**Background**

A specialist maker that sells through dealers wants a battery-driven, four-wheeled unmanned ground vehicle. Field teams will use it to bring supplies and a satellite link to places that cars can't reach. One operator drives it by radio. Dealers service it with ordinary workshop tools. We expect to build 200 a year. It is a middle-priced machine: cost counts, but so does repair in the field.

**Goals**

- Carry 200 kg, including two crates of 500 x 330 x 242 mm, with places to lash them.
- Drive at 7 km/h or more, and cover 20 km laden on firm tracks.
- Climb 1 in 5 continuously when laden, and stand unpowered on 1 in 4.
- Turn round on a track 2.2 m wide.
- Clear obstacles 140 mm high, and ford 250 mm of water.
- Hold the satellite terminal at least 1.2 m above the ground with a free view of the sky, and keep it working on the move.

**Constraints**

- Empty mass: 250 kg.
- Width: 1.3 m at most. Stowed for transport, it is at most 2.0 m long and 1.3 m high.
- Drive power is 4 kW in all. Dealers' chargers suit a 51.2 V lithium pack.
- It runs on the wheel that dealers stock: 5J x 13, offset 29 mm, four studs on a 98 mm circle, tyre 580 mm in diameter.
- The terminal measures 298 x 259 x 38 mm, weighs 1.1 kg and draws 40 W.
- A person on any side of the vehicle, and the operator by radio, can stop it even if its software has failed.
- A dead vehicle can be towed without tools.
- A dealer can change the battery within an hour.
- It works in rain, mud and long grass.

# The design

**What turning asks of the drive**

I start with a laden mass of 490 kg: 200 kg of payload and about 290 kg of vehicle, which is already more than I was given. That weighs 4.8 kN, or 1.2 kN a wheel.

The track of 2.2 m decides the steering. Steered front wheels need an arc, and they need room: a 580 mm tyre turned 30 degrees reaches about 220 mm inward from its middle. With the tyres' middles 485 mm from the centre, it would cut into a hull 600 mm wide. So the wheels stay fixed and the two sides run at different speeds. The tyres then scrub, and a short wheelbase keeps that down. I choose 780 mm, which leaves 200 mm between the tyres, against a track of 970 mm. At a friction of 0.8, pivoting takes at most 0.8 x 4.8 kN x 390/970 = 1.55 kN a side, or 450 N m at the wheels.

Climbing 1 in 5 on soil takes 0.94 kN for the slope and 0.42 kN for rolling at 0.09, which makes 198 N m a side.

Four hub motors would put motors and cables at axle height, 290 mm up, where a ford splashes them. Each would also have to move a stuck corner alone. I use one 2 kW motor a side instead, inside the hull, with chains to both wheels, so that either wheel can have the whole torque. The motor gives 6.4 N m rated and 15 N m peak at 3,000 rpm. A 21:1 cycloidal reducer and 15 to 30 teeth make 42:1. At 86 % efficiency that is 230 N m rated and 540 N m peak, at 71 rpm. Climbing lies within the rating. Pivoting is a short-time load.

The reducer's output peaks at about 280 N m against its 300 N m, which is a thin margin. On the drive sprocket's 45.8 mm pitch radius this pulls 6 kN, and whether the reducer's output bearings stand that side load is still to be confirmed. A 12B chain breaks at about 29 kN. An 08B chain on the same teeth would see 9 kN against about 18 kN, which is too little for shocks.

Worn chains need taking up. Idlers would be more wearing parts inside a closed hull, so each axle slides on its seat instead, 3 mm inward and 18 mm outward, moved by a jack bolt that is reached between the wheels.

The axle shaft runs in two 6007 bearings, 152 mm apart. A pivot at 0.8 friction puts 0.96 kN sideways on the tyre's tread. With the wheel's weight this bends the shaft by 370 N m at the outer bearing, and loads that bearing with 3.7 kN. The inner bearing has it worse: the long chain's full pull, 48 mm beyond it, loads it with 6 kN x 200/152 = 7.9 kN, and the wheel's moment can add to that. Its static rating is about 10 kN, so this margin is thin too. The moment can add up to 2.4 kN, so both loads must be summed by direction, and a larger bearing chosen if they pass the rating. The shaft's 32 mm waist then sees about 115 MPa of bending and, with 540 N m on one wheel, 84 MPa of torsion. Together that is 185 MPa, and 42CrMo4 yields at about 650 MPa. Fatigue at the waist's ends and the hub's keyway is still to be worked out. A keyless locking assembly good for 840 N m holds the sprocket, and lets it slide into line with its partner before it is tightened.

**Low cargo over a dry hull**

A flat deck over the wheels would be simplest to build, but it would carry the load at 746 mm. I sink a well between the wheels instead. Its floor lies at 573 mm, so the crates stand 173 mm lower, and the deck becomes a rim round them with ten lashing slots a side. The well is 594 mm wide and takes the crates, which measure 524 mm over their fittings.

The floor is also the hull's hatch: 2.5 mm aluminium on seven square ribs, which lie on the hull's inner walls, 360 mm apart. If all 200 kg stood at the middle of three ribs, each would see 654 N x 360/4 on a section of 725 mm³, or 81 MPa.

The hull is a welded box of 2 mm S235. A tube frame with panels would need many seals below the water line. At 200 a year, laser cutting and folding need no tools of their own, so nearly all the sheet is made that way and the frames are sawn square tube. The battery, 38 kg and 5.1 kWh, stands on the belly between the axles.

The motors need air, yet the hull has to ford. A fan draws through a snorkel whose mouth lies 650 mm up, under the deck's overhang. The air leaves over a weir, whose edge lies 520 mm up, and through a grille in the nose. I expect 130 m³/h, which warms by 1,200 W / 44 W/K = 27 K at rated power if the skin sheds nothing.

**A terminal that has to lie down**

A single mast would stand in the cargo. A portal of 40 mm tube straddles the well, with its crossbar's top at 1,300 mm. The terminal sits in a box on the bar, under a plastic lid that radio waves pass.

For transport the portal folds about pivots 905 mm high. Forward, the front of the box would come down to 668 mm, below the deck. Backward, its rear wall stops at 765 mm and clears the deck. So it folds backward, and two stays with spring latches on the side rails hold it upright.

The portal weighs about 10 kg with its middle some 0.34 m above the pivot, so it falls with 33 N m. Disc springs press two friction linings in the left hinge with about 5.4 kN. At a friction of 0.3 and a mean radius of 13.5 mm they hold 44 N m, so the portal stays where it is let go. Once the linings have worn 0.2 mm they hold 39 N m, and rain or mud could bring the friction below 0.25, where it drops onto hands. So holding it safely in the wet is missed. The hinge needs a cover, but its ears come out at the fork's rear as the post folds, so no stiff plate can close it there. How a rubber boot can bend through that right angle, let the mast's cable pass and keep the linings dry has to be worked out, and the model doesn't have it. Before release the hinge must also pass a test when wet, with worn linings. A gas strut would need room beside the cargo.

**Stopping, wiring and assembly**

Each motor carries a 6 N m spring brake. Five latching stop buttons in series feed the contactor and both brakes, and the radio's stop relay opens the same supply past the processor. Two stand under the rear overhang, but these alone can't be reached from the front or the sides. So a third stands over the bumper and one under each side rail, all between steel cheeks and within the deck's outline. Their lead runs beside the deck's side tubes, since a lashing hook inside these could crush it, and a short would bypass the buttons beyond. Two pull handles on the tail release the brakes for towing, and a switch at each brake then keeps the drives dead.

Power cables run in closed trunking along the left side and signals along the right, so the battery lifts out between them. The mast's cable climbs inside the left deck tubes and post. Its plug sits on the post's outside, where a hand parts it.

Hull, deck, bumper and portal are welded and painted separately. Axles and gearmotors are built on the bench. The axles are pushed in through their sprockets, and the gearmotors are lowered in. Trays, wiring and battery follow. Then the deck goes on with eight M10 bolts, then the portal, the wheels and the hatch.

**What it meets**

- Payload and crates: the crates fit, 524 mm in 594 mm. The 200 kg are not shown yet: the hatch ribs' 81 MPa is about half of what 6063-T6 yields at, but jolts and any softening by welds have to be reckoned in.
- Speed: met, 7.8 km/h.
- Range: to be tested. Rolling at 0.08 takes 107 Wh/km at the tyres. With losses and electronics I reckon 163 Wh/km, so 90 % of the pack gives 28 km.
- Climbing 1 in 5: met in torque, 198 of 230 N m a side. Whether the motors stay cool enough in the closed hull is to be tested.
- Standing on 1 in 4: met. The brakes hold 2 x 6 x 42 / 0.29 = 1.74 kN against 1.17 kN.
- Turning: to be tested. It takes about 1.9 m with the portal up, and 450 of 540 N m a side at a friction of 0.8, if the reducers' bearings stand the chains' pull.
- Ground clearance: to be tested. It is 161 mm under the drain plugs and 180 mm under the belly, less some 10 mm by which the laden tyres give way. That leaves 151 mm over obstacles of 140 mm, so the tyres' give must be measured.
- Fording: to be tested. The openings for air lie above 250 mm, but the axles' O-rings reach below that level, and the shaft seals' lips lie only 19 mm above it, or about 9 mm once the laden tyres give way.
- Terminal height: met, 1.32 m at its underside. Its reception is to be tested, at rest and on the move, since the rod antenna rises 0.5 m above it at one side.
- Width: met, 1.152 m over the left hinge's bolt.
- Stowed size: met, 1.73 m long with the rod antenna on, and 1.15 m high.
- Drive power and voltage: met, 4 kW and 51.2 V.
- Empty mass: missed. Hull 63, deck 34, wheels 80, axles 15, drives 35, battery 39, portal 10, bumper 6 and controls 8 make about 290 kg. Hull and deck in aluminium, half as thick again, would save roughly the 40 kg too many, but cost more and be harder to weld in the field, and its weight and its seams, which welding softens, are still to be checked. I need the buyer's answer before release: pay for that, or accept 290 kg? The model still has the steel hull and deck.
- Stopping by radio: met. Stopping by hand: met, with two buttons at the tail, one over the bumper and one under each side rail. Those at the sides stand 284 mm from the middle of the deck's length, so from its farther corner it is 750 + 284 = 1,034 mm to the button.
- Towing without tools: to be tested. The handles free both brakes by hand, but the tow still has to turn the motors through 42:1.
- Wheel: met, the hub has four studs on a 98 mm circle.
- Rain, mud and long grass: to be tested. A cup that turns with each shaft shields its seal.
- Battery change within an hour: to be tested. The hatch has fourteen screws, and the cargo comes out first.
- Service with ordinary workshop tools: to be tested. The shrunk-on drive sprockets and the hubs' cones need pullers, and the shaft nuts a hook spanner.
- Cost: not costed.

Three further weaknesses stay open. There is no suspension beyond the tyres, so the jolts on frame and terminal need measuring. Long pivoting on firm ground heats the motors, and a time limit for it has to be found with their thermistors. And the folded box comes down to the deck at the rear left, and its fan's cowl hangs 11 mm below the rim, so cargo there has to stay at least 20 mm below it. Whether that suits the buyer I still have to ask.

design.py (build123d, millimetres) builds the pieces and their assembly, and ends with product, the parts list, where each made piece names the folder of its shop programs. Its other words: bodies: what moves as one, the first standing still; joins: how the copies of a body hold; joints: a tree, each at 0 in the pose drawn; after: joints that move first; holds_by: the pair that keeps a setting, or hand, or load; stops: copies that meet at the end of a range; couples: gears, screws, belts and cables; followers: pushed along until they touch; rolls: how it runs on the floor; cables: drawn only; order: each copy with the way it comes from, and how far; show: about six seconds of the product at work; along: threaded on before the wire is fixed; carries: the load of its use; yearly: how many are made in a year; spec: the ratings, loads, sizes and flows of such a product; drives: what moves each axis; tools: tool points with their payload; unit: two parts of one bought reducer or screw. Part 1 of 5:

FILE: design.py
"""A four-wheeled, skid-steered cargo robot with a folding gantry. The bumper end, -y, is its front; +x is its left."""
import cmath
import math
from functools import cache

from build123d import *


# Wheels: car rim 5J x 13 ET29, 4 x 98, with a 175/70 R13 chevron tyre
AXLE_Y, AXLE_Z, WHEEL_X = 390, 290, 485
RIM_R, BEAD_R, BEAD_W, RIM_OFFSET = 180, 164.7, 63.5, 29
STUD_CIRCLE, STUDS, STUD_SEAT, PILOT_D = 98, 4, 12.5, 58.5
NUT_CONE, NUT_SEAT_Z = (14, 21), 0.5  # the rim's 60 degree seats: both diameters, and the small one's height over the wheel face
NUT_CONE_L = (NUT_CONE[1] - NUT_CONE[0]) / 2 / math.tan(math.radians(30))
VENTS, VENT_D, VENT_R = 16, 24, 127
LUGS, LUG_PHASES = 15, (-2, 2)

# Hull
HULL_X, HULL_Y, BELLY_Z, HULL_TOP, HULL_T = 300, 570, 180, 545, 2
CHIN_Y, CHIN_Z = 495, 215
TUBE, TUBE_WALL, TUBE_R = 40, 1.5, 3
LEDGE_X = HULL_X + TUBE
PLATE_T, PAD_T = 3, 6
EDGE_BREAK = 0.3  # on cut edges that a hand meets: a round, brushed onto the blank, on sheets too long for the tumbler; a chamfer on tubes
STANDOFF_D, STANDOFF_L, STANDOFF_THREAD_L, STANDOFF_FOOT = 12, 25, 18, (22, 1.5)  # blind weld stand-offs M6
COVER_W, COVER_H, COVER_Z, COVER_T = 360, 150, 425, 2
COVER_HOLES = [(x, COVER_Z + z) for x in (-160, 0, 160) for z in (-60, 60)]
GRILLE, GRILLE_PITCH, GRILLE_SLOT = 20, 14, (80, 8)  # the cooling air leaves here, behind the nose cover
TRAP_DEPTH, TRAP_Z, TRAP_T = 24, 520, 1  # the weir behind the grille
UPRIGHT_X, UPRIGHT_Y, BOLT_OFFSET = HULL_X + TUBE / 2, (-550, 0, 550), 36
DECK_FOOT_TOE, DECK_FOOT_HEEL, DECK_FOOT_HOLE_D = BOLT_OFFSET + 14, TUBE / 2 + 4, 26  # from the upright's middle
DECK_WASHER = (10.5, 30, 2.5)  # spans the ledge from bend to bend
DECK_BOLTS = [(UPRIGHT_X, y + way * BOLT_OFFSET) for low, high in zip(UPRIGHT_Y, UPRIGHT_Y[1:]) for y, way in ((low, 1), (high, -1))]
END_BOLTS = [(535, 345), (535, 400)]  # y and z of the bolts of bumper and tow eyes
CONNECTOR_AT, CONNECTOR_D, CONNECTOR_LEG, DUCT_D = (0, 480), 16, 25, 20  # under the ledge; the mast cable goes on inside the deck's tubes
PANEL_Z, ISOLATOR_X, CHARGE_X, RELEASE_X, PANEL_D, STOP_SOCKET = 468, 108, 158, 240, 22, (66, 420)  # on the tail
FAN, FAN_AT = (120, 38, 105), (-55, 427)  # side, depth and pitch of its screws; on the tail
# The fan's hood is a snorkel, whose mouth lies under the deck's overhang; its back and its throat are given by distance behind the tail, and height
HOOD_W, HOOD_T, HOOD_GAP, HOOD_DEPTH, HOOD_Z, HOOD_NECK = 200, 1.5, 7, 60, (330, 497), (100, 165)
HOOD_BACK = [(HOOD_GAP, HOOD_Z[0]), (HOOD_DEPTH + HOOD_T, HOOD_Z[0]), (HOOD_DEPTH + HOOD_T, 440), (HOOD_NECK[1], 618), (HOOD_NECK[1], 680)]
HOOD_THROAT = [(HOOD_NECK[0], 650), (HOOD_NECK[0], 594), (46, HOOD_Z[1]), (HOOD_GAP, HOOD_Z[1])]
HOOD_HOLES, HOOD_GASKET_W = [(x, z) for x in (-80, 80) for z in (350, 425)], 12
FILTER_Z, FILTER_T, FILTER_SQUEEZE, HOOD_DRAIN_AT, HOOD_DRAIN_D = 620, 25, 1, 34, 16
FILTER_BAR_D, FILTER_BAR_IN, FILTER_BAR_OVER = 4, 16, 8  # the mat lies on two bars, so far in from the neck's walls, and is tucked under a third
FILTER_BAR_OFF = (FILTER_BAR_D - FILTER_SQUEEZE) / 2
FILTER_BARS = [*[(y + way * FILTER_BAR_IN, FILTER_Z - FILTER_BAR_OFF) for y, way in zip(HOOD_NECK, (1, -1))], (HOOD_NECK[0] + FILTER_BAR_OVER, FILTER_Z + FILTER_T + FILTER_BAR_OFF)]
DRAIN_Y = 460

# Inside the hull
WALL_X = 180
CASE_X = WALL_X + HULL_T
LOOM_WINDOWS, LOOM_WINDOW, WINDOW_R = [(-470, 478), (470, 478)], (140, 80), 20
LIGHTENING = [((-240, 440), (160, 140)), ((-215, 261), (190, 110)), ((225, 274), (160, 84)), ((0, 490), (80, 56)), *[(middle, LOOM_WINDOW) for middle in LOOM_WINDOWS],
              *[((way * 440, 292), (200, 130)) for way in (-1, 1)]]
# Each loom passes the chains in two closed lengths of trunking, which are screwed to stand-offs; the driver comes through the inner wall
TRUNKING, TRUNKING_WALL, TRUNKING_LID_T, TRUNKING_BEAD, DRIVER_HOLE_D = (310, 30, 24), 1.5, 1.2, (0.5, 1.5), 14
TRUNKING_X, TRUNKING_AT, TRUNKING_HOLES = HULL_X - HULL_T - STANDOFF_L, [(-245, 523), (245, 523)], [(-115, 0), (115, 0)]
TRUNKING_SCREWS = [(y + along, z) for y, z in TRUNKING_AT for along, _ in TRUNKING_HOLES]
WINDOW_Y, WINDOW_Z, WINDOW = 10, 338, (190, 200)
GUARD_HOLES = [(WINDOW_Y + y, WINDOW_Z + z) for y in (-106, 106) for z in (-90, 90)]
GUARD_T = 1
MOTOR_Y, MOTOR_Z, MOTOR_SLOT = 232.5, 442, 96
CRADLE_T, CRADLE_W, CRADLE_DROP, CRADLE_RISE, CRADLE_LEG = 4, 160, 80, 85, 42
CRADLE_TOP_HOLES = [(y, 73) for y in (-66, 66)]
CRADLE_INNER_HOLES, CRADLE_OUTER_HOLES = ([(x, y) for y in (-67, 67)] for x in (-88, -26))  # in its foot
CRADLE_FOOT_HOLES = CRADLE_INNER_HOLES + CRADLE_OUTER_HOLES
NUT_PLATE, NUT_PLATE_T, NUT_PLATE_R, NUT_PLATE_THREAD = (36, 18), 8, 3, 8  # under the inner screws, which the short chain's pull lifts
SHELF_Z, SHELF_DEPTH = MOTOR_Z - CRADLE_DROP, 40
BATTERY, BATTERY_PLAY, MAT_T, MAT_L, MAT_R, MAT_SQUEEZE = (330, 280, 280), 0.8, 3, 240, 3, 0.4
BATTERY_TRAY_T, BATTERY_RIM, RIM_FLARE, RIM_FLARE_L = 1.5, 24, 30, 14
BATTERY_BAY = [side / 2 + BATTERY_PLAY for side in BATTERY[:2]]
BATTERY_Z = BELLY_Z + HULL_T + BATTERY_TRAY_T + MAT_T
BATTERY_TOP = BATTERY_Z + BATTERY[2]
BATTERY_STUDS = {"plus": (65, 115), "minus": (32, 115), "charge": (130, 115)}
STRAP_Y, STRAP_W, STRAP_Z, STRAP_SCREW_Z = 70, 30, BATTERY_TOP + MAT_T - MAT_SQUEEZE, 505
STRAP_SLOT, STRAP_TONGUE, STRAP_TILT = (STRAP_W + 2, PLATE_T + 1.5), 8, 15  # a strap's plain end is hooked into the wall at that angle, and finds its own place there
TRAY_Y, TRAY_Z, TRAY_L, TRAY_LIP, TRAY_PLAY = 434, 375, 204, 40, 4
TRAY_TOP = TRAY_Z + PLATE_T
TRAY_SCREWS = [(TRAY_Y + y, TRAY_Z + 25) for y in (-65, 65)]
CLEAT, CLEAT_THREAD, CLEAT_HOLE_X = (26, 24), 6, WALL_X - 14
CLEAT_SCREWS = [(CLEAT_HOLE_X, TRAY_Y + y) for y in (-79, 79)]
BILGE_AT = (240, 200)

# Axle: a tube with two ball bearings 6007, circlips DIN 472 and a shaft seal 42 x 62 x 8 in one bore; keys DIN 6885; all measured outward from the middle of the robot
JOURNAL_D, BEARING_D, BEARING_L, RING_D, BEARING_X, JOURNAL_FIT = 35, 62, 14, 43.7, (248, 400), 0.01
AXLE_TUBE_D, AXLE_TUBE_X, CIRCLIP_T, CIRCLIP_GROOVE = 70, (246, 429), 2, (65, 2.15)
AXLE_SPIGOT_D, SHAFT_NUT, SHAFT_PITCH, SHAFT_RELIEF = 68, (52, 11), 1.5, (32.7, 3)  # the nut's diameter and width; the diameter and width of its thread's relief
WAIST_D, SEAL_SEAT_D, SEAL_L, NUT_THREAD, SLIP = 32, 42, 8, 20, 0.02
SHOULDER_X, SHIELD_X, SEAL_SEAT_END = BEARING_X[1] + BEARING_L, 425, 444
TAPER_X, TAPER_D, TAPER = 450, 36, 1 / 10  # where the hub's cone starts, its diameter at the hub's back, and its slope

# Each axle slides on its pad to tension its chain: 3 inward to close a new chain, 18 outward for 2 % of wear in the long one and 3 % in the short one
TAKE_UP = (-3, 18)
TRAVEL, PAD_Y = TAKE_UP[1] - TAKE_UP[0], AXLE_Y + sum(TAKE_UP) / 2
PAD, PAD_CUT_OUT, PAD_BOLTS = (166, 150), (146.4, 138), [(y, z) for y in (-50, 50) for z in (-56, 56)]
O_RING, O_RING_GROOVE = (98, 3), (4, 2.3)  # bore and cord; width and depth
FLANGE, FLANGE_WAIST, FLANGE_NOTCH, FLANGE_T, FLANGE_X = (150, 142), (136, 64), (48, 116), 8, HULL_X + PAD_T
AXLE_RIB_Y, AXLE_RIB_DEPTH, AXLE_RIB_KNEE, AXLE_RIB_FOOT = 71.5, (46, 16), 390, 24
TENSIONER_NUT, TENSIONER_THREAD, TENSIONER_L, TENSIONER_X = (20, 14, 28), 8, 45, HULL_X + 11

# Hub
HUB_X, HUB_L, HUB_D, HUB_FLANGE_D, HUB_FLANGE_T = 466, 56, 54, 124, 10
HUB_WASHER_D, HUB_WASHER_T, HUB_WINDOW_D, HUB_WINDOW_CIRCLE = 46, 8, 22, 90
WHEEL_FACE_X = WHEEL_X + RIM_OFFSET
RELIEF_L, RELIEF_D, SHAFT_END, HUB_DRAW = 5, 16.4, 558, 3
THREAD_X = HUB_X + HUB_L - HUB_DRAW
END_WASHER_D, END_WASHER_T, END_THREAD, END_THREAD_L = 46, 6, 10, 24
SPROCKET_KEY, HUB_KEY, MOTOR_KEY = (10, 8, 40, 5), (10, 8, 45, 5), (6, 6, 20, 3.5)  # width, height, length, depth in the shaft
SPACER_D, BORE_CHAMFER = 40, 0.5

# Chain drive: ISO 606 12B-1
PITCH, ROLLER_D, ROLLER_L, LINK_H, TOOTH_W, SEAT_R = 19.05, 12.07, 11.68, 16.1, 11, 6.15
DRIVE_TEETH, AXLE_TEETH, TOOTH_RISE, SIDE_RELIEF, REDUCTION = 15, 30, 4, 2.5, 21
SIDE_RELIEF_H = math.sqrt(SIDE_RELIEF * (2 * PITCH - SIDE_RELIEF))  # its radius is one pitch
SPROCKET_X, SPROCKET_L, SPROCKET_HUB_D = 201.5, 40, 55
# A locking assembly holds each axle's sprocket without play; before it is tightened, the sprocket slides 3 either way into line with the drive's
LOCK_BORE, LOCK_D, LOCK_L, LOCK_X, LOCK_RING, LOCK_SCREWS, LOCK_CIRCLE, LOCK_GRIP = 32, 60, 28, 207, (6, 23), 8, 46, 0.02
AXLE_SPROCKET_L, AXLE_SPROCKET_HUB_D, SPROCKET_WINDOWS = 32, 80, (8, 118, 32)  # count, circle and diameter
SHAFT_X = LOCK_X - 1
ROW_X = {"long": SPROCKET_X + TOOTH_W / 2, "short": SPROCKET_X + SPROCKET_L - TOOTH_W / 2}
# axle, sense, first gap of the drive sprocket, links on it, in the taut run, on the axle sprocket, and either side of the slack run's sag
CHAINS = {"long": (-AXLE_Y, -1, 4, 7, 34, 16, 16, 17), "short": (AXLE_Y, 1, 2, 7, 11, 18, 5, 5)}
REDUCER_D, REDUCER_L, REDUCER_PILOT, REDUCER_CIRCLE, OUTPUT_D, OUTPUT_NECK_D, ADAPTER_T = 115, 120, 80, 100, 32, 40, 15
OUTPUT_SEAT, DRIVE_BORE = OUTPUT_D + 0.01, OUTPUT_D - 0.03  # k6 in P7: shrunk on, the drive sprocket holds 500 N m before its key is loaded
MOTOR_D, MOTOR_L, BRAKE_D, BRAKE_L = 130, 175, 105, 47
MOTOR_CIRCLE, MOTOR_PILOT, MOTOR_FLANGE_T, MOTOR_SHAFT_D, BRAKE_CIRCLE = 145, 110, 12, 20, 90  # servo flange 130
REDUCER_X, CRADLE_FOOT = WALL_X - CRADLE_T, CRADLE_T + REDUCER_L - ADAPTER_T
MOTOR_LEADS_X, MOTOR_LEADS_Y, MOTOR_LEADS_Z = (-98, -84, -70, -56), MOTOR_Y + 85, MOTOR_Z + 28  # Hall sensors, U, V, W
LEVER_L, RELEASE_THROW = 80, 12  # the brakes' hand release
SWITCH_R, SWITCH_THREAD, SWITCH_L, SWITCH_LUG, PLUNGER_TRAVEL = 73, 8, 22, (18, 6), (-1, 2)  # the lever at rest holds its switch's plunger 2 in
BOWDEN_AT = (-MOTOR_Y, MOTOR_Z + LEVER_L)

# Electrics on the two trays: the middle of each unit, and its screw holes from there
FOOT_T = 5
ON_TRAY = {
    "Controller": ((-105, TRAY_Y), [(x, y) for x in (-50, 50) for y in (-87, 87)]),
    "Main fuse": ((95, 362), [(-52, 0), (52, 0)]),
    "Contactor": ((0, 400), [(0, -36), (0, 36)]),
    "Fuse block": ((82, 438), [(0, -43), (0, 43)]),
    "Return bar": ((45, 508), [(-57, 0), (57, 0)]),
    "Precharge resistor": ((0, 462), [(-24, 0), (24, 0)]),
    "Precharge relay": ((44, 432), [(0, -32), (0, 32)]),
    "Converter": ((140, 438), [(0, -48), (0, 48)]),
    "Control box": ((-84, -430), [(x, y) for x in (-60, 60) for y in (-66, 66)]),
}
CONTROL_BOX, CONTROL_LID_T, CONTROL_THREAD_L, BOARD, BOARD_Z = (160, 120, 48), 5, 13, (130, 90, 1.6), 9
BOARD_HOLES = [(x, y) for x in (-60, 60) for y in (-40, 40)]
LID_SCREWS = [(x, y) for x in (-73, 73) for y in (-53, 53)]
PLUG_PITCH, ENTRY, ENTRY_Z, ENTRY_GRIP = 24, (120, 12, 8), 42, 0.3  # each hole is so much smaller than its lead
PLUG_ROWS = {-30: ("left brake", "stop", "precharge", "contactor", "fan"), 30: ("right brake", "supply", "mast", "CAN", "bilge")}
LEAD_D = {"left brake": 5, "stop": 5, "precharge": 4, "contactor": 5, "fan": 4, "right brake": 5, "supply": 5, "mast": 7.5, "CAN": 5, "bilge": 4}
PLUGS = {name: (PLUG_PITCH * k, y) for y, row in PLUG_ROWS.items() for k, name in enumerate(row, -2)}

# Deck and cargo well
DECK_W, DECK_L, DECK_Z, WELL_T, WELL_R = 1150, 1500, 745, 1, 1.5
EDGE_X, EDGE_Y, FRAME_Z, DECK_TOP = (DECK_W - TUBE) / 2, (DECK_L - TUBE) / 2, DECK_Z - TUBE / 2, DECK_Z + WELL_T
WELL_X, WELL_Y, WELL_RIM_Y, FLOOR_Z = 297, 597, 707, HULL_TOP
WELL_FOOT, WELL_LIP = (601, 557), 12  # each end stops short of the hull's tube, which leaves a drain 11 high across the whole well
FLOOR_TOP = FLOOR_Z + WELL_T
SLOTS, SLOT_PITCH, SLOT, SLOT_R, SIDE_HOLE_D = 10, 142, (55, 20), 7, 22
GANTRY_X = 547  # the plane of rails and gantry posts
RAIL, RAIL_Z, RAIL_END, RAIL_POST_Y, STRAP_LUG_Y = 20, 850, 675, 590, -540
RAIL_FOOT, RAIL_FOOT_X, WELD_ROOM = (40, 50), EDGE_X - 2, 4
CAP_T, CAP_RIB, CAP_GRIP = 1.5, (0.8, 4), 0.3  # plastic caps in the open tubes: wall; thickness and pitch of their ribs; how far these are bent
COAMING, GASKET_W, GASKET_T = (30, 20, 2), 16, 10  # leg, upstand and wall; the foam that its edge presses into
COAMING_X, COAMING_Y, COAMING_Z = HULL_X - 1.5 - COAMING[0], HULL_Y - HULL_T - COAMING[0], HULL_TOP - COAMING[2]  # its leg butts against the ledge's bend
HATCH, HATCH_T, HATCH_Z, HAND_SLOT, HAND_SLOT_Y = (586, 1204), 2.5, HULL_TOP + STANDOFF_L, (120, 28), 580
HATCH_HOLES = [(x, y) for x in (-284, 284) for y in (-480, -240, 0, 240, 480)] + [(x, y) for x in (-90, 90) for y in (-553, 553)]
HATCH_RIBS, HATCH_RIB_PITCH, HATCH_RIB = 7, 150, 20
CABLE_Y, CABLE_HOLE_D = 9, 16
# Stop buttons in their cases stand under the deck's overhangs, two behind and one in front, each between cheeks that reach 10 past its mushroom
STOP_X, STOP_Y, STOP_Z, STOP_CASE, STOP_EAR_T, STOP_SCREWS = 200, 660, 617, (68, 50), 6, [(-24, -24), (24, 24)]
STOP_GUARD_W, STOP_GLAND_X, STOP_GLAND_Y, STOP_GLAND_L = 80, 15, 36, 12
STOP_LEAD_D, STOP_LEAD_Y, STOP_LEAD_X = 10, EDGE_Y - 8, (STOP_SOCKET[0], STOP_X - STOP_GLAND_X, STOP_X + STOP_GLAND_X, STOP_GLAND_X - STOP_X, -STOP_GLAND_X - STOP_X)
# Two more stand on the flat deck under the side rails, midway between lashing slots, with their glands down through it; their lead runs beside the deck's side tubes, clear of lashing hooks
SIDE_STOP, SIDE_GLAND_HOLE_D = (487, -2 * SLOT_PITCH, DECK_TOP + STOP_CASE[0] / 2 + 1), 19
STOP_LANE, LANE_TUBES = (SIDE_STOP[0] + STOP_GLAND_Y, 717.5), [(-1, y) for y in UPRIGHT_Y] + [(1, UPRIGHT_Y[0])]  # the lead's x and z; side and y of the outriggers that it passes

# Bumper: its sizes are taken in the leaning plane of the bars, from the middle of the lowest
BUMPER_W, BUMPER_LEAN, BUMPER_Y, BUMPER_Z = 900, 15, -748, 296
BAR, BARS, BAR_PITCH, RIB_X, RIB_DEPTH = 25, 3, 78, (-270, -90, 90, 270), 28
END_PLATE, CHEEK_T = (44, 196), 4

# Gantry
POST_WALL, CAP_Z, CAP_SIDE, PIVOT_Z, GANTRY_Z = 2, 865, 50, 905, 1300
BAR_Z = GANTRY_Z - TUBE / 2
EAR_X, EAR_W, BUSH_D, PIVOT_D, PIVOT_THREAD = {1: 10, -1: 6}, 34, 12, 10, 8  # the left hinge places the gantry; the right fork floats 5 each way
HINGE_WEB = (24, 23)
# Three nested pairs of disc springs, in series, press two linings in the left hinge with 5.4 kN. At a friction of 0.3 these hold 44 N m, and 39 once they have worn 0.2:
# more than the 33 N m of the gantry's weight, so it neither falls nor bounces up
LINING, DISC_SPRING, SPRING_PACKS, SPRING_NEST, THRUST_WASHER, FRICTION_BOLT = (18.5, 2), (10.2, 28, 1.5, 0.175), 3, 2, (10.5, 28, 4), (70, 26)
FORK_BELOW, FORK_ABOVE, FORK_R = 20, 27, 6
STAY, STAY_LEAN, STAY_PIN, STAY_NOSE = 15, 33, (-36, 1138), 10
FOOT, FOOT_Y, LATCH_Z, LATCH_L, LATCH_THROW = (40, 25, 4), -194, 864, 60, 12
STAY_GUSSET = (40, 20)  # its reach over the latch, and its length on the stay
LATCH_Y = FOOT_Y + 2 + LATCH_L / 2
LATCH_SCREWS = (-22, 22)
SLEEVES = {"Rail sleeve": (10, 2, RAIL), "Stay sleeve": (10, 1.5, STAY), "Hinge sleeve": (16, 2.5, 2 * EAR_X[1])}  # diameter, wall, length
RAIL_SLEEVE_HOLE, STAY_SLEEVE_HOLE = (SLEEVES[name][0] + 0.2 for name in ("Rail sleeve", "Stay sleeve"))
STAY_RISE = STAY_PIN[1] - RAIL_Z - FOOT[2]
STAY_L = STAY_RISE / math.cos(math.radians(STAY_LEAN)) + STAY_NOSE
STAY_DRAIN_D, STAY_DRAIN_AT = 4, 11  # in the underside, so far along the stay from its foot: rain that enters the open top runs out here
MAST_X, MAST_D, MAST_WALL, MAST_L, ANTENNA_THREAD, ANTENNA_PITCH, ANTENNA_TIP = 548, 20, 3, 190, 16, 1.5, 1865
SPARE_PLATE, SPARE_PLATE_X = (150, 100), -432
BOX_X, BOX_Y, BOX_Z, BOX_T = (195, 480), (-237, 140), (1268, 1378), WELL_T
BOX_MIDDLE = (sum(BOX_X) / 2, sum(BOX_Y) / 2)
BOX_FLOOR = BOX_Z[0] + BOX_T
LID_T, LID_DEPTH, LID_PLAY, LID_DRAFT, LID_R, LID_Z, LID_SCREW_Z = 2, 20, 1.7, 3, 3, BOX_Z[1] + 2, BOX_Z[1] - 9
DOME_AT, POD_AT, CAMERA_AT, CAMERA_SIDE = (150, 35), (243, 90), (234, -192, 1234), 48
DOME_SCREWS, POD_SCREWS = [(-22, 12), (22, 12)], [(-25, 0), (25, 0)]
MOUNTS, MOUNT_L, MOUNT_STUD_L = [(x, y) for x in (300, 440) for y in (-170, 80)], 50, 10
ROUTER_AT, UNIT_SCREWS, UNIT_THREAD_L, BAR_HOLE_X = (350, -110), [(-25, 0), (25, 0)], 11, 380
RECEIVER_AT, RECEIVER_SCREWS = (345, -186), [(0, -20), (0, 20)]
CAMERA_CABLE_Y = -135
BOX_FAN, BOX_FAN_AT, COWL, COWL_T = (80, 25, 71.5), (245, 1314), (60, 74, 30), 2  # in the rear wall, where its cowl hangs into the well when the gantry is folded
VENT_COVER, VENT_COVER_AT, VENT_COVER_SCREWS = (104, 80, 44, 11), (370, 82), [(-46, 0), (46, 0)]  # diameters of rim, opening and hub; depth
BOX_DRAINS = [(x, -226) for x in (206, 469)]
# The mast cable leaves the left post by two slots, and its plug lies between them in two clips on the rear face; heights are taken from the coupling
MAST_PLUG, MAST_PLUG_Z, MAST_COUPLING, PLUG_CLIP_Z, PLUG_CLIP_HOLE_D, POST_SLOT, POST_SLOT_Z = (15, 45), 1065, (12, 8), (-28, 28), 6.5, (40, 18), (-87, 87)
MAST_PLUG_Y = TUBE / 2 + 2 + MAST_PLUG[0] / 2
BUFFER_Z, BUFFER_L, BUFFER_STUD = 1262, PIVOT_Z - TUBE / 2 - RAIL_Z, (6, 10)  # on the left post

# Cargo
CRATE, CRATE_Y, SACK_AT = (500, 330, 242), (-425, -88), (-92, 375)

# Sawn tubes: side, wall, length on the axis, mitres at start and end
LEAN = math.radians(BUMPER_LEAN)
CHEEK_REAR_Y = -505
ARM_Z, STRUT_Z = 444, BUMPER_Z - 3
BARS_BACK = lambda z: BUMPER_Y + BAR / 2 / math.cos(LEAN) + (z - BUMPER_Z) * math.tan(LEAN)
TUBES = {
    "Hull tube": (TUBE, TUBE_WALL, 2 * LEDGE_X, 0, 0),
    "Hatch rib": (HATCH_RIB, 2, 520, 0, 0),
    "Deck side": (TUBE, TUBE_WALL, 2 * EDGE_Y, -45, 45),
    "Deck end": (TUBE, TUBE_WALL, 2 * EDGE_X, -45, 45),
    "Outrigger": (TUBE, TUBE_WALL, EDGE_X - TUBE / 2 - HULL_X, 0, 0),
    "Upright": (TUBE, TUBE_WALL, DECK_Z - TUBE - FLOOR_TOP - PAD_T, 0, 0),
    "Stub": (TUBE, POST_WALL, CAP_Z - PLATE_T - DECK_Z, 0, 0),
    "Front rail": (RAIL, TUBE_WALL, RAIL_END - TUBE / 2, 0, 0),
    "Rear rail": (RAIL, TUBE_WALL, RAIL_END - TUBE / 2, 0, 0),
    "Rail post": (RAIL, TUBE_WALL, RAIL_Z - RAIL - DECK_Z - PLATE_T, 0, 0),
    "Bumper bar": (BAR, TUBE_WALL, BUMPER_W - 2 * CHEEK_T, 0, 0),
    "Bumper arm": (TUBE, TUBE_WALL, CHEEK_REAR_Y - BARS_BACK(ARM_Z), BUMPER_LEAN, 0),
    "Bumper strut": (BAR, TUBE_WALL, CHEEK_REAR_Y - BARS_BACK(STRUT_Z), BUMPER_LEAN, 0),
    "Gantry post": (TUBE, POST_WALL, BAR_Z - PIVOT_Z + FORK_BELOW, 0, 45),
    "Crossbar": (TUBE, TUBE_WALL, 2 * GANTRY_X, -45, 45),
    "Stay": (STAY, TUBE_WALL, STAY_L, STAY_LEAN, 0),
}
TUBES["Rear deck end"], TUBES["Cable post"] = TUBES["Deck end"], TUBES["Gantry post"]
FORK_PIVOT = FORK_BELOW - TUBES["Gantry post"][2] / 2

# Standard fasteners by thread: head or nut sizes, and the hole that a clinch nut takes
CAP_HEADS = {3: 5.5, 4: 7, 5: 8.5, 6: 10, 8: 13, 10: 16}
BUTTON_HEADS = {4: (7.6, 2.2), 5: (9.5, 2.75), 6: (10.5, 3.3)}
HEX_HEADS = {6: (10, 4), 8: (13, 5.3), 10: (16, 6.4), 12: (18, 7.5)}
LOCK_NUTS = {6: (10, 5.2, 7), 8: (13, 6.8, 9.2), 10: (16, 8.4, 11.4), 12: (18, 10.8, 14.4), 20: (30, 18, 24)}
WASHERS = {8: (8.4, 16, 1.6), 10: (10.5, 20, 2), 12: (13, 24, 2.5)}
CLINCH = {4: (5.4, 7.9, 2), 5: (6.4, 8.7, 2), 6: (8.7, 11, 4)}
WELD_NUTS = {8: (14, 6.5, 10.5, 0.9), 12: (19, 10, 14.8, 1.25)}  # DIN 929: flats, height, the hole that its collar takes, and the collar's height
CLEAR = {3: 3.2, 4: 4.5, 5: 5.5, 6: 6.6, 8: 9, 10: 11, 12: 13.5}
COARSE = {3: 0.5, 4: 0.7, 5: 0.8, 6: 1, 8: 1.25, 10: 1.5, 12: 1.75, 20: 2.5}

BASE = (Align.CENTER, Align.CENTER, Align.MIN)
TOP = (Align.CENTER, Align.CENTER, Align.MAX)
LEFT, RIGHT, REAR, FRONT, UP, DOWN = (1, 0, 0), (-1, 0, 0), (0, 1, 0), (0, -1, 0), (0, 0, 1), (0, 0, -1)


# ---------------------------------------------------------------- sketches that many pieces share

def facing(way, x=0, y=0, z=0, across=None):
    """The place at x, y, z whose z axis points that way; its y axis stands upright where it can."""
    return Plane((x, y, z), across or (LEFT if way[2] else (-way[1], way[0], 0)), way).location


def folded(line, t, r, plane=Plane.XY):
    """The section of a folded sheet: the metal lies left of the line, t thick, with bends of inside radius r."""
    points = [Vector(*p) for p in line]
    lefts = [Vector(a.Y - b.Y, b.X - a.X).normalized() for a, b in zip(points, points[1:])]
    bends = [(p, p + (a + b) * (t / (1 + a.dot(b))), a.cross(b).Z > 0) for p, a, b in zip(points[1:], lefts, lefts[1:])]
    other = [points[0] + lefts[0] * t, *(q for _, q, _ in bends), points[-1] + lefts[-1] * t]
    with BuildSketch() as section:
        Polygon(*points, *other[::-1], align=None)
        for p, q, turns_left in bends:
            fillet(section.vertices().sort_by_distance(p if turns_left else q)[0], r + t)
            fillet(section.vertices().sort_by_distance(q if turns_left else p)[0], r)
    return plane * section.sketch


def cut_edges(sheet, t):
    """The edges along which the two sides of a sheet, t thick, meet its cut outline."""
    sides = [face for face in sheet.faces() if 2 * face.area > 1.2 * t * face.outer_wire().length]
    rims = [edge for face in sides for edge in face.outer_wire().edges()]
    return [edge for edge in rims if rims.count(edge) == 1]


def outline(points, r=0, plane=Plane.XY):
    """A polygon with corners of radius r."""
    with BuildSketch() as shape:
        Polygon(*points, align=None)
        if r:
            fillet(shape.vertices(), r)
    return plane * shape.sketch


def turned(points):
    """The half section of a round piece, as (radius, z)."""
    return outline(points, plane=Plane.XZ)


def holes(spots, d, plane=Plane.XY):
    with BuildSketch() as circles:
        with Locations(*spots):
            Circle(d / 2)
    return plane * circles.sketch


def ring_of(count, d, start=0):
    """Spots evenly spaced on a circle of diameter d."""
    return [(d / 2 * math.cos(a), d / 2 * math.sin(a)) for a in (math.radians(start + 360 * k / count) for k in range(count))]


def shifted(spots, by):
    return [(x + by[0], y + by[1]) for x, y in spots]


def fan_holes(size):
    return ring_of(4, size[2] * math.sqrt(2), 45)


STUD_HOLES = ring_of(STUDS, STUD_CIRCLE, 45)
HUB_WINDOWS = ring_of(STUDS, HUB_WINDOW_CIRCLE)
REDUCER_HOLES = ring_of(4, REDUCER_CIRCLE, 45)
MOTOR_HOLES = ring_of(4, MOTOR_CIRCLE, 45)
LEG_HOLES = MOTOR_HOLES[2:]  # the lower two, whose screws also hold the cradle's leg
BRAKE_HOLES = ring_of(3, BRAKE_CIRCLE)
AXLE_SPOTS = [(-AXLE_Y, AXLE_Z), (AXLE_Y, AXLE_Z)]
PAD_SPOTS = [(-PAD_Y, AXLE_Z), (PAD_Y, AXLE_Z)]
HULL_LINE = [(-HULL_Y, HULL_TOP), (-HULL_Y, CHIN_Z), (-CHIN_Y, BELLY_Z), (CHIN_Y, BELLY_Z), (HULL_Y, CHIN_Z), (HULL_Y, HULL_TOP)]


def pitch_radius(teeth):
    return PITCH / 2 / math.sin(math.pi / teeth)


def meeting(a, from_a, b, from_b, side):
    """The point that lies from_a away from a and from_b away from b; points are complex numbers."""
    span = abs(b - a)
    return a + cmath.rect(from_a, cmath.phase(b - a) + side * math.acos((from_a ** 2 + span ** 2 - from_b ** 2) / (2 * from_a * span)))


def sprocket_teeth(teeth):
    """ISO 606, midway between the smallest and the largest gap; the flanks run on a little past the turned tips."""
    step, r, top = cmath.rect(1, 2 * math.pi / teeth), pitch_radius(teeth), pitch_radius(teeth) + TOOTH_RISE + 0.5
    seat_angle, flank = 130 - 90 / teeth, ROLLER_D * (0.12 * (teeth + 2) + 0.008 * (teeth ** 2 + 180)) / 2
    way = cmath.rect(1, math.radians(180 - seat_angle / 2))
    foot, tip = r + SEAT_R * way, meeting(0, top, r + (SEAT_R + flank) * way, flank, -1)
    mirrored = lambda p: p.conjugate() * step
    with BuildSketch() as wheel:
        with BuildLine():
            for k in range(teeth):
                xy = lambda p: ((p * step ** k).real, (p * step ** k).imag)
                ThreePointArc(xy(foot.conjugate()), xy(complex(r - SEAT_R)), xy(foot))
                RadiusArc(xy(foot), xy(tip), -flank)
                Line(xy(tip), xy(mirrored(tip)))
                RadiusArc(xy(mirrored(tip)), xy(mirrored(foot)), -flank)
        make_face()
    return wheel.sketch


@cache
def tooth_row(teeth):
    """Both sides are relieved toward the tips (ISO 606), which leads the teeth in between the chain's plates."""
    tip = pitch_radius(teeth) + TOOTH_RISE
    root = tip - SIDE_RELIEF_H
    with BuildPart() as row:
        with BuildSketch(Plane.XZ):
            with BuildLine():
                Polyline((root, TOOTH_W), (0, TOOTH_W), (0, 0), (root, 0))
                RadiusArc((root, 0), (tip, SIDE_RELIEF), -PITCH)
                Line((tip, SIDE_RELIEF), (tip, TOOTH_W - SIDE_RELIEF))
                RadiusArc((tip, TOOTH_W - SIDE_RELIEF), (root, TOOTH_W), -PITCH)
            make_face()
        revolve()
        extrude(sprocket_teeth(teeth), amount=2 * TOOTH_W, both=True, mode=Mode.INTERSECT)
    return row.part


def keyway_top(bore, key):
    """How far a hub's keyway reaches from the axis (DIN 6885)."""
    return bore / 2 + key[1] - key[3] + 0.3


def keyed_bore(bore, key):
    with BuildSketch() as hole:
        Circle(bore / 2)
        Rectangle(keyway_top(bore, key), key[0], align=(Align.MIN, Align.CENTER))
    return hole.sketch


@cache
def chain_run(which):
    """The pins of a chain as y + iz, and the angle of a gap of its axle sprocket."""
    axle_y, sense, first, on_drive, taut, on_axle, slack_a, slack_b = CHAINS[which]
    motor, axle = complex(MOTOR_Y, MOTOR_Z), complex(axle_y, AXLE_Z)
    drive = [motor + cmath.rect(pitch_radius(DRIVE_TEETH), 2 * math.pi * (first + sense * k) / DRIVE_TEETH) for k in range(on_drive + 1)]
    entry = meeting(drive[-1], taut * PITCH, axle, pitch_radius(AXLE_TEETH), -sense)
    driven = [axle + (entry - axle) * cmath.rect(1, 2 * math.pi * sense * k / AXLE_TEETH) for k in range(on_axle + 1)]
    sag = meeting(driven[-1], slack_a * PITCH, drive[0], slack_b * PITCH, sense)
    between = lambda a, b, links: [a + (b - a) * k / links for k in range(1, links)]
    pins = [*drive, *between(drive[-1], entry, taut), *driven, *between(driven[-1], sag, slack_a), sag, *between(sag, drive[0], slack_b)]
    return pins, math.degrees(cmath.phase(entry - axle)) % (360 / AXLE_TEETH)


def sawn(name):
    """A square tube about the z axis, cut to its length and mitres."""
    side, wall, length, start, end = TUBES[name]
    with BuildPart() as tube:
        with BuildSketch():
            RectangleRounded(side, side, TUBE_R)
            RectangleRounded(side - 2 * wall, side - 2 * wall, TUBE_R - wall, mode=Mode.SUBTRACT)
        extrude(amount=length / 2 + side, both=True)
        for z, mitre, keep in ((-length / 2, start, Keep.TOP), (length / 2, end, Keep.BOTTOM)):
            split(bisect_by=Plane((0, 0, z), z_dir=(-math.tan(math.radians(mitre)), 0, 1)), keep=keep)
    return tube.part


# ---------------------------------------------------------------- hull

def make_hull_pan():
    """Nose, belly and tail in one sheet."""
    with BuildPart() as pan:
        extrude(folded(HULL_LINE, HULL_T, HULL_T, Plane.YZ), amount=HULL_X - HULL_T, both=True)
        nose, tail = Plane.XZ.offset(HULL_Y), Plane.XZ.offset(HULL_T - HULL_Y)
        with BuildSketch(nose):
            with Locations((0, COVER_Z)):
                with GridLocations(GRILLE_PITCH, 0, GRILLE, 1):
                    SlotOverall(*GRILLE_SLOT, rotation=90)
        extrude(amount=-HULL_T, mode=Mode.SUBTRACT)
        with BuildSketch(tail):
            with Locations((ISOLATOR_X, PANEL_Z), (CHARGE_X, PANEL_Z)):
                Circle(PANEL_D / 2 + 0.25)
            with Locations(STOP_SOCKET, (-RELEASE_X, PANEL_Z), (RELEASE_X, PANEL_Z)):
                Circle(CONNECTOR_D / 2 + 0.25)
            with Locations(FAN_AT):
                Circle(FAN[0] / 2 - 2)
                with Locations(*fan_holes(FAN)):
                    Circle(CLINCH[4][0] / 2)
        extrude(amount=-HULL_T, mode=Mode.SUBTRACT)
        extrude(holes([(0, -DRAIN_Y), (0, DRAIN_Y)], WELD_NUTS[12][2], Plane.XY.offset(BELLY_Z)), amount=HULL_T, mode=Mode.SUBTRACT)
    return pan.part


@cache
def make_hull_side(edge_break=EDGE_BREAK):
    """Its top is folded out and down into the ledge that carries the deck."""
    with BuildPart() as side:
        line = [(HULL_X, BELLY_Z), (HULL_X, HULL_TOP - HULL_T), (LEDGE_X - HULL_T, HULL_TOP - HULL_T), (LEDGE_X - HULL_T, HULL_TOP - TUBE)]
        extrude(folded(line, HULL_T, HULL_T, Plane.XZ), amount=HULL_Y, both=True)
        extrude(outline(HULL_LINE, plane=Plane.YZ), amount=LEDGE_X, dir=LEFT, mode=Mode.INTERSECT)
        with BuildSketch(Plane.YZ.offset(HULL_X)):
            with Locations(*PAD_SPOTS):
                RectangleRounded(*PAD_CUT_OUT, 6)
            with Locations(*[(way * y, z) for way in (-1, 1) for y, z in END_BOLTS]):
                Circle(CLEAR[12] / 2)
            with Locations(CONNECTOR_AT):
                Circle(CONNECTOR_D / 2 + 0.25)
        extrude(amount=-HULL_T, mode=Mode.SUBTRACT)
        extrude(holes(DECK_BOLTS, CLEAR[10], Plane.XY.offset(HULL_TOP)), amount=-HULL_T, mode=Mode.SUBTRACT)
        extrude(holes([(UPRIGHT_X, 0)], DUCT_D, Plane.XY.offset(HULL_TOP)), amount=-HULL_T, mode=Mode.SUBTRACT)
        if edge_break:
            fillet(cut_edges(side.part, HULL_T), edge_break)
    return side.part


TRAY_SPOTS = [(-y, z) for y, z in TRAY_SCREWS]
STRAP_SPOTS = [(STRAP_Y, STRAP_SCREW_Z)]
WALL_NUTS = {5: [*GUARD_HOLES, BILGE_AT], 6: TRAY_SPOTS + STRAP_SPOTS}


@cache
def make_inner_wall():
    """Walls off the chain case, and carries a drive, the trays and the hatch's ribs"""
    slope = math.atan2(CHIN_Z - BELLY_Z, HULL_Y - CHIN_Y)
    chin_y, chin_z = CHIN_Y - HULL_T * math.tan(slope / 2), CHIN_Z + HULL_T * math.tan((math.pi / 2 - slope) / 2)
    half = [(chin_y, BELLY_Z + HULL_T), (HULL_Y - HULL_T, chin_z), (HULL_Y - HULL_T, COAMING_Z)]
    with BuildPart() as wall:
        with BuildSketch():
            add(outline([*half, *[(-y, z) for y, z in half[::-1]]], 3))
            with Locations((0, HATCH_Z - HATCH_RIB)):
                RectangleRounded((HATCH_RIBS - 1) * HATCH_RIB_PITCH + 2 * HATCH_RIB, 20, 2, align=(Align.CENTER, Align.MAX))
            with Locations((MOTOR_Y, MOTOR_Z - MOTOR_SLOT / 2)):
                RectangleRounded(MOTOR_SLOT, 200, 8, align=(Align.CENTER, Align.MIN), mode=Mode.SUBTRACT)
            for middle, size in [((WINDOW_Y, WINDOW_Z), WINDOW), *LIGHTENING]:
                with Locations(middle):
                    RectangleRounded(*size, WINDOW_R, mode=Mode.SUBTRACT)
            for d, spots in ((CLEAR[8], [BOWDEN_AT]), (WELD_NUTS[8][2], shifted(CRADLE_TOP_HOLES, (MOTOR_Y, MOTOR_Z))), (DRIVER_HOLE_D, TRUNKING_SCREWS)):
                with Locations(*spots):
                    Circle(d / 2, mode=Mode.SUBTRACT)
            with Locations((-STRAP_Y, STRAP_Z + PLATE_T)):
                RectangleRounded(*STRAP_SLOT, 0.8, align=(Align.CENTER, Align.MAX), mode=Mode.SUBTRACT)
            with Locations((-300, BELLY_Z + HULL_T), (300, BELLY_Z + HULL_T)):  # limber holes
                Circle(10, mode=Mode.SUBTRACT)
            for d, spots in WALL_NUTS.items():
                with Locations(*spots):
                    Circle(CLINCH[d][0] / 2, mode=Mode.SUBTRACT)
        extrude(amount=HULL_T)
    return wall.part


O_RING_CIRCLE = sum(O_RING)


@cache
def make_seal_pad():
    """The axle's flange slides on it, over an O-ring; its bolts' nuts are closed"""
    width, depth = O_RING_GROOVE
    with BuildPart() as pad:
        with BuildSketch():
            RectangleRounded(*PAD, 10)
            SlotCenterToCenter(TRAVEL, AXLE_SPIGOT_D + 1, mode=Mode.SUBTRACT)
            with Locations(*PAD_BOLTS):
                Circle(CLEAR[12] / 2, mode=Mode.SUBTRACT)
        extrude(amount=PAD_T)
        with BuildSketch(Plane.XY.offset(PAD_T)):
            Circle((O_RING_CIRCLE + width) / 2)
            Circle((O_RING_CIRCLE - width) / 2, mode=Mode.SUBTRACT)
        extrude(amount=-depth, mode=Mode.SUBTRACT)
    return pad.part


@cache
def make_axle_rib():
    """Two stand behind each pad and carry its moments to the coaming and, by a folded foot, to the belly; the tongue reaches through the skin to the pad"""
    skin, foot, tongue, t = HULL_X - HULL_T, BELLY_Z + HULL_T, PAD_CUT_OUT[1] / 2 - 7, PLATE_T
    deep, shallow = (skin - depth for depth in AXLE_RIB_DEPTH)
    root, heel = foot + 3 * t, skin - 6  # the foot keeps clear of the belly's seam
    with BuildPart() as rib:
        extrude(outline([(deep, root), (heel, root), (skin, root + 6), (skin, AXLE_Z - tongue), (HULL_X, AXLE_Z - tongue), (HULL_X, AXLE_Z + tongue), (skin, AXLE_Z + tongue),
                         (skin, COAMING_Z), (shallow, COAMING_Z), (deep, AXLE_RIB_KNEE)]), amount=t / 2, both=True)
        extrude(folded([(foot, AXLE_RIB_FOOT - t / 2), (foot, -t / 2), (root, -t / 2)], t, t, Plane.YZ.offset(deep)), amount=heel - deep, dir=LEFT)
    return rib.part


def coaming(half):
    """A mitred length of angle; the axis runs along its corner."""
    leg, upstand, t = COAMING
    with BuildPart() as angle:
        extrude(outline([(0, 0), (leg, 0), (leg, t), (t, t), (t, upstand), (0, upstand)]), amount=half + leg, both=True)
        for way in (-1, 1):
            split(bisect_by=Plane((0, 0, way * half), z_dir=(-1, 0, way)), keep=Keep.BOTTOM)
    return angle.part


@cache
def make_side_coaming():
    """Keeps the hatch's seal above a gutter that runs round the well's floor"""
    return coaming(COAMING_Y)


@cache
def make_end_coaming():
    return coaming(COAMING_X)


@cache
def make_motor_shelf():
    with BuildPart() as shelf:
        w = CRADLE_W / 2
        extrude(folded([(w, -SHELF_DEPTH), (w, 0), (-w, 0), (-w, -SHELF_DEPTH)], HULL_T, HULL_T, Plane.YZ), amount=WALL_X, both=True)
        for spots, d in ((CRADLE_INNER_HOLES, CLEAR[NUT_PLATE_THREAD]), (CRADLE_OUTER_HOLES, WELD_NUTS[8][2])):
            extrude(holes(shifted(spots, (WALL_X, 0)), d), amount=-HULL_T, mode=Mode.SUBTRACT)
        with BuildSketch():
            RectangleRounded(2 * WALL_X - 40, 104, 30)
        extrude(amount=-HULL_T, mode=Mode.SUBTRACT)
    return shelf.part


@cache
def make_nut_plate():
    """Spreads a screw's pull along the shelf's bend; two short beads at the ends of its inner edge hold it. Its origin lies on its tapped hole, in the face that bears on the shelf."""
    with BuildPart() as plate:
        with BuildSketch():
            RectangleRounded(*NUT_PLATE, NUT_PLATE_R)
        extrude(amount=-NUT_PLATE_T)
        Hole(NUT_PLATE_THREAD / 2)
    return plate.part


def make_battery_tray():
    """Its flared rim leads the battery in and leaves it play; the straps clamp it"""
    t = BATTERY_TRAY_T
    x, y = (half + t for half in BATTERY_BAY)
    lip = cmath.rect(RIM_FLARE_L, math.radians(90 - RIM_FLARE))
    rim = lambda w: [(-w - lip.real, BATTERY_RIM + lip.imag), (-w, BATTERY_RIM), (-w, 0), (w, 0), (w, BATTERY_RIM), (w + lip.real, BATTERY_RIM + lip.imag)]
    with BuildPart() as tray:
        extrude(folded(rim(x), t, t, Plane.XZ), amount=y - 20, both=True)
        extrude(folded(rim(y), t, t, Plane.YZ), amount=x - 20, both=True)
        with BuildSketch():
            with GridLocations(150, 120, 2, 2):
                RectangleRounded(126, 88, 20)
        extrude(amount=t, mode=Mode.SUBTRACT)
    return tray.part


@cache
def make_hull_tube():
    return sawn("Hull tube")

def make_nose_cover(edge_break=EDGE_BREAK):
    """Stands proud of the nose, and is open below for the cooling air; its corners are closed with sealant."""
    w, h, t = COVER_W, COVER_H, COVER_T
    face, corner = STANDOFF_L + t, 2 * t + 1
    with BuildPart() as cover:
        extrude(folded([(w / 2, 0), (w / 2, face), (-w / 2, face), (-w / 2, 0)], t, t, Plane.XZ), amount=h / 2 - corner, both=True)
        extrude(folded([(h / 2, 0), (h / 2, face), (-h / 2, face)], t, t, Plane.YZ), amount=w / 2 - corner, both=True)
        with BuildSketch():
            with GridLocations(w - t, 0, 2, 1):
                Rectangle(t, h - 2 * t - 1)
            with Locations((0, (h - t) / 2)):
                Rectangle(w, t)
        extrude(amount=face - corner)
        extrude(holes(shifted(COVER_HOLES, (0, -COVER_Z)), CLEAR[6], Plane.XY.offset(STANDOFF_L)), amount=t, mode=Mode.SUBTRACT)
        if edge_break:
            fillet(cut_edges(cover.part, t), edge_break)
    return cover.part


def make_nose_trap():
    """A weir between the inner walls: the air leaves over its edge, and water that comes in at the grille runs out there again"""
    sill = COVER_Z - GRILLE_SLOT[0] / 2
    with BuildPart() as trap:
        extrude(folded([(TRAP_DEPTH, TRAP_Z - sill), (TRAP_DEPTH, 0), (0, 0)], TRAP_T, WELL_R, Plane.YZ), amount=WALL_X, both=True)
    return trap.part


def make_fan_hood():
    """Floor and back of the snorkel; the origin of its pieces lies on the ground, under the fan's seat"""
    with BuildPart() as hood:
        extrude(folded(HOOD_BACK, HOOD_T, HOOD_T, Plane.YZ), amount=HOOD_W / 2 - HOOD_T, both=True)
        extrude(holes(HOOD_HOLES, CLEAR[6], Plane.XZ.offset(-HOOD_DEPTH)), amount=-HOOD_T, mode=Mode.SUBTRACT)
        extrude(holes([(0, HOOD_DRAIN_AT)], HOOD_DRAIN_D, Plane.XY.offset(HOOD_Z[0])), amount=HOOD_T, mode=Mode.SUBTRACT)
    return hood.part


def make_hood_throat():
    """Passes under the hull's tube, and rises behind the well's slope"""
    with BuildPart() as throat:
        extrude(folded(HOOD_THROAT, HOOD_T, HOOD_T, Plane.YZ), amount=HOOD_W / 2 - HOOD_T, both=True)
    return throat.part


@cache
def make_hood_cheek(edge_break=EDGE_BREAK):
    with BuildPart() as cheek:
        with BuildSketch():
            add(outline(HOOD_BACK + HOOD_THROAT))
            with Locations(*FILTER_BARS):
                Circle(FILTER_BAR_D / 2 + 0.1, mode=Mode.SUBTRACT)
        extrude(amount=HOOD_T / 2, both=True)
        if edge_break:
            fillet(cut_edges(cheek.part, HOOD_T), edge_break)
    return cheek.part


@cache
def make_filter_bar():
    """Welded into both cheeks, flush with them"""
    with BuildPart() as bar:
        Cylinder(FILTER_BAR_D / 2, HOOD_W)
    return bar.part


HOOD_GASKET = [(HOOD_W - HOOD_T + way * HOOD_GASKET_W, HOOD_Z[1] - HOOD_Z[0] - HOOD_T + way * HOOD_GASKET_W, 3) for way in (1, -1)]


def make_hood_gasket():
    """Glued on the tail; the hood's edge presses 3 deep into it, and the stand-offs let it go no further"""
    with BuildPart() as gasket:
        with BuildSketch():
            RectangleRounded(*HOOD_GASKET[0])
            RectangleRounded(*HOOD_GASKET[1], mode=Mode.SUBTRACT)
        extrude(amount=GASKET_T)
    return gasket.part


@cache
def make_tow_eye():
    """Bolted to the hull's side at the tail"""
    (y, low), (_, high) = END_BOLTS
    with BuildPart() as eye:
        with BuildSketch():
            reach, half = HULL_Y - y + 65, (high - low) / 2 + 20
            add(outline([(-20, -half), (HULL_Y - y, -half), (reach, -24), (reach, 24), (HULL_Y - y, half), (-20, half)], 14))
            with Locations((reach - 30, 0)):
                Circle(15, mode=Mode.SUBTRACT)
            with GridLocations(0, high - low, 1, 2):
                Circle(CLEAR[12] / 2, mode=Mode.SUBTRACT)
        extrude(amount=PAD_T / 2, both=True)
    return eye.part


# ---------------------------------------------------------------- axles and chain drive

def taper_d(x):
    return TAPER_D - TAPER * (x - HUB_X)


SPROCKET_SEAT, BEARING_SEAT = LOCK_BORE - SLIP, JOURNAL_D + JOURNAL_FIT
WAIST_X = (BEARING_X[0] + BEARING_L + 1, BEARING_X[1] - 1)
SHAFT_THREAD_X = (BEARING_X[0] - SHAFT_NUT[1] - SHAFT_PITCH, BEARING_X[0] + 1 - SHAFT_RELIEF[1])
JOURNAL_X = SHAFT_THREAD_X[1] + SHAFT_RELIEF[1]
SHAFT_LINE = [(0, SHAFT_X), (SPROCKET_SEAT / 2 - 1, SHAFT_X), (SPROCKET_SEAT / 2, SHAFT_X + 1), (SPROCKET_SEAT / 2, SHAFT_THREAD_X[0]),
              (JOURNAL_D / 2, SHAFT_THREAD_X[0] + SHAFT_PITCH), (JOURNAL_D / 2, SHAFT_THREAD_X[1]), (SHAFT_RELIEF[0] / 2, SHAFT_THREAD_X[1]), (SHAFT_RELIEF[0] / 2, JOURNAL_X), (BEARING_SEAT / 2, JOURNAL_X),
              (BEARING_SEAT / 2, WAIST_X[0]), (WAIST_D / 2, WAIST_X[0] + 4), (WAIST_D / 2, WAIST_X[1] - 4), (BEARING_SEAT / 2, WAIST_X[1]), (BEARING_SEAT / 2, SHOULDER_X),
              (SEAL_SEAT_D / 2, SHOULDER_X), (SEAL_SEAT_D / 2, SEAL_SEAT_END), (taper_d(TAPER_X) / 2, TAPER_X), (taper_d(THREAD_X - 1) / 2, THREAD_X - 1), (taper_d(THREAD_X) / 2 - 1, THREAD_X),
              (RELIEF_D / 2, THREAD_X), (RELIEF_D / 2, THREAD_X + RELIEF_L), (NUT_THREAD / 2, THREAD_X + RELIEF_L), (NUT_THREAD / 2, SHAFT_END - 2),
              (NUT_THREAD / 2 - 2, SHAFT_END), (0, SHAFT_END)]
SPROCKET_KEY_X, HUB_KEY_X = SPROCKET_X + SPROCKET_L / 2, HUB_X + 26
HUB_SEAT_D = taper_d(HUB_KEY_X)


@cache
def make_axle_shaft():
    """A nut M35 x 1.5 clamps both inner rings and their spacer against its shoulder; the sprocket has a plain seat of its own, and its load doesn't work at the nut."""
    with BuildPart() as shaft:
        revolve(turned([(r, x - SHAFT_X) for r, x in SHAFT_LINE]))
        with BuildSketch(Plane.YZ.offset(HUB_SEAT_D / 2 - HUB_KEY[3])):
            with Locations((0, HUB_KEY_X - SHAFT_X)):
                SlotOverall(HUB_KEY[2], HUB_KEY[0], rotation=90)
        extrude(amount=HUB_KEY[1], mode=Mode.SUBTRACT)
    return shaft.part


HUB_FACE = WHEEL_FACE_X - HUB_X
HUB_LINE = [(taper_d(HUB_X + 1) / 2, 1), (TAPER_D / 2 + 1, 0), (HUB_D / 2 - 1, 0), (HUB_D / 2, 1), (HUB_D / 2, HUB_FACE - HUB_FLANGE_T - 3), (HUB_D / 2 + 3, HUB_FACE - HUB_FLANGE_T),
            (HUB_FLANGE_D / 2, HUB_FACE - HUB_FLANGE_T), (HUB_FLANGE_D / 2, HUB_FACE - 1), (HUB_FLANGE_D / 2 - 1, HUB_FACE), (PILOT_D / 2 - 0.05, HUB_FACE),
            (PILOT_D / 2 - 0.05, HUB_L - 1), (PILOT_D / 2 - 1.05, HUB_L), (taper_d(HUB_X + HUB_L) / 2, HUB_L)]


@cache
def make_hub():
    """Wheel face 4 x 98 with a pilot of 58.5. The nut, at 250 N m, draws it onto the cone, which then carries 700 N m without the key."""
    with BuildPart() as hub:
        revolve(turned(HUB_LINE))
        Box(keyway_top(HUB_SEAT_D, HUB_KEY), HUB_KEY[0], HUB_L, align=(Align.MIN, Align.CENTER, Align.MIN), mode=Mode.SUBTRACT)
        extrude(holes(STUD_HOLES, STUD_SEAT), amount=HUB_L, mode=Mode.SUBTRACT)
        extrude(holes(HUB_WINDOWS, HUB_WINDOW_D), amount=HUB_L, mode=Mode.SUBTRACT)
    return hub.part


@cache
def make_hub_washer():
    with BuildPart() as washer:
        Cylinder(HUB_WASHER_D / 2, HUB_WASHER_T, align=BASE)
        Hole(NUT_THREAD / 2 + 0.5)
    return washer.part


OUTER_SPACER_L = BEARING_X[1] - BEARING_X[0] - BEARING_L
SPACER_BORE = JOURNAL_D + 0.2


@cache
def make_outer_spacer():
    with BuildPart() as ring:
        Cylinder(SPACER_D / 2, OUTER_SPACER_L, align=BASE)
        Cylinder(SPACER_BORE / 2, OUTER_SPACER_L, align=BASE, mode=Mode.SUBTRACT)
        chamfer(ring.faces().sort_by(Axis.Z)[-1].edges(), 0.5)
    return ring.part


@cache
def make_end_washer():
    with BuildPart() as washer:
        Cylinder(END_WASHER_D / 2, END_WASHER_T, align=BASE)
        Hole(CLEAR[END_THREAD] / 2)
    return washer.part


AXLE_TUBE_L, AXLE_SPIGOT_L, BORE_LEAD = AXLE_TUBE_X[1] - AXLE_TUBE_X[0], FLANGE_X + FLANGE_T - AXLE_TUBE_X[0], 0.8
GROOVES_Z = [x - AXLE_TUBE_X[0] for x in (BEARING_X[1] - CIRCLIP_GROOVE[1], SHOULDER_X)]


@cache
def make_axle_tube():
    """One bore centres both bearings and the seal. The outer bearing lies between circlips, the inner one floats; the room behind the seal is packed with grease."""
    r, spigot, outside = BEARING_D / 2, AXLE_SPIGOT_D / 2, AXLE_TUBE_D / 2
    with BuildPart() as tube:
        revolve(turned([(r + BORE_LEAD, 0), (spigot - BORE_CHAMFER, 0), (spigot, BORE_CHAMFER), (spigot, AXLE_SPIGOT_L), (outside, AXLE_SPIGOT_L), (outside, AXLE_TUBE_L),
                        (r + BORE_LEAD, AXLE_TUBE_L), (r, AXLE_TUBE_L - BORE_LEAD), (r, BORE_LEAD)]))
        with Locations(*[(0, 0, z) for z in GROOVES_Z]):
            Cylinder(CIRCLIP_GROOVE[0] / 2, CIRCLIP_GROOVE[1], align=BASE, mode=Mode.SUBTRACT)
    return tube.part


@cache
def make_axle_flange():
    """Pushed against the tube's shoulder, and welded there; four bolts clamp it to the pad, and the tensioner's bolt bears on its waist."""
    with BuildPart() as flange:
        with BuildSketch():
            RectangleRounded(*FLANGE, 14)
            with GridLocations(FLANGE_WAIST[0] + 20, 0, 2, 1):
                RectangleRounded(20, FLANGE_WAIST[1], 6, mode=Mode.SUBTRACT)
            with GridLocations(0, FLANGE_NOTCH[1] + 30, 1, 2):
                RectangleRounded(FLANGE_NOTCH[0], 30, 10, mode=Mode.SUBTRACT)
            Circle(AXLE_SPIGOT_D / 2 + 0.2, mode=Mode.SUBTRACT)
            with Locations(*PAD_BOLTS):
                SlotCenterToCenter(TRAVEL, CLEAR[12], mode=Mode.SUBTRACT)
        extrude(amount=FLANGE_T)
    return flange.part


SHIELD_BORE, SHIELD_D, SHIELD_CUP_D, SHIELD_CUP_L, SHIELD_L, SHIELD_RIM_L, SHIELD_HUB_D = SEAL_SEAT_D + 0.05, 79, AXLE_TUBE_D + 3, 5.5, 18, 8, 58
SHIELD_LINE = [(SHIELD_CUP_D / 2, 0), (SHIELD_D / 2, 0), (SHIELD_D / 2, SHIELD_RIM_L), (SHIELD_HUB_D / 2, SHIELD_RIM_L), (SHIELD_HUB_D / 2, SHIELD_L), (SHIELD_BORE / 2, SHIELD_L),
               (SHIELD_BORE / 2, SHIELD_CUP_L + 1), (SHIELD_BORE / 2 + 0.5, SHIELD_CUP_L), (SHIELD_CUP_D / 2, SHIELD_CUP_L)]
SHIELD_THREAD, SHIELD_SCREW_Z = 5, (SHIELD_RIM_L + SHIELD_L) / 2
SHIELD_SCREWS = [facing(way, way[0] * SHIELD_HUB_D / 2, way[1] * SHIELD_HUB_D / 2, SHIELD_SCREW_Z) for way in (LEFT, REAR)]
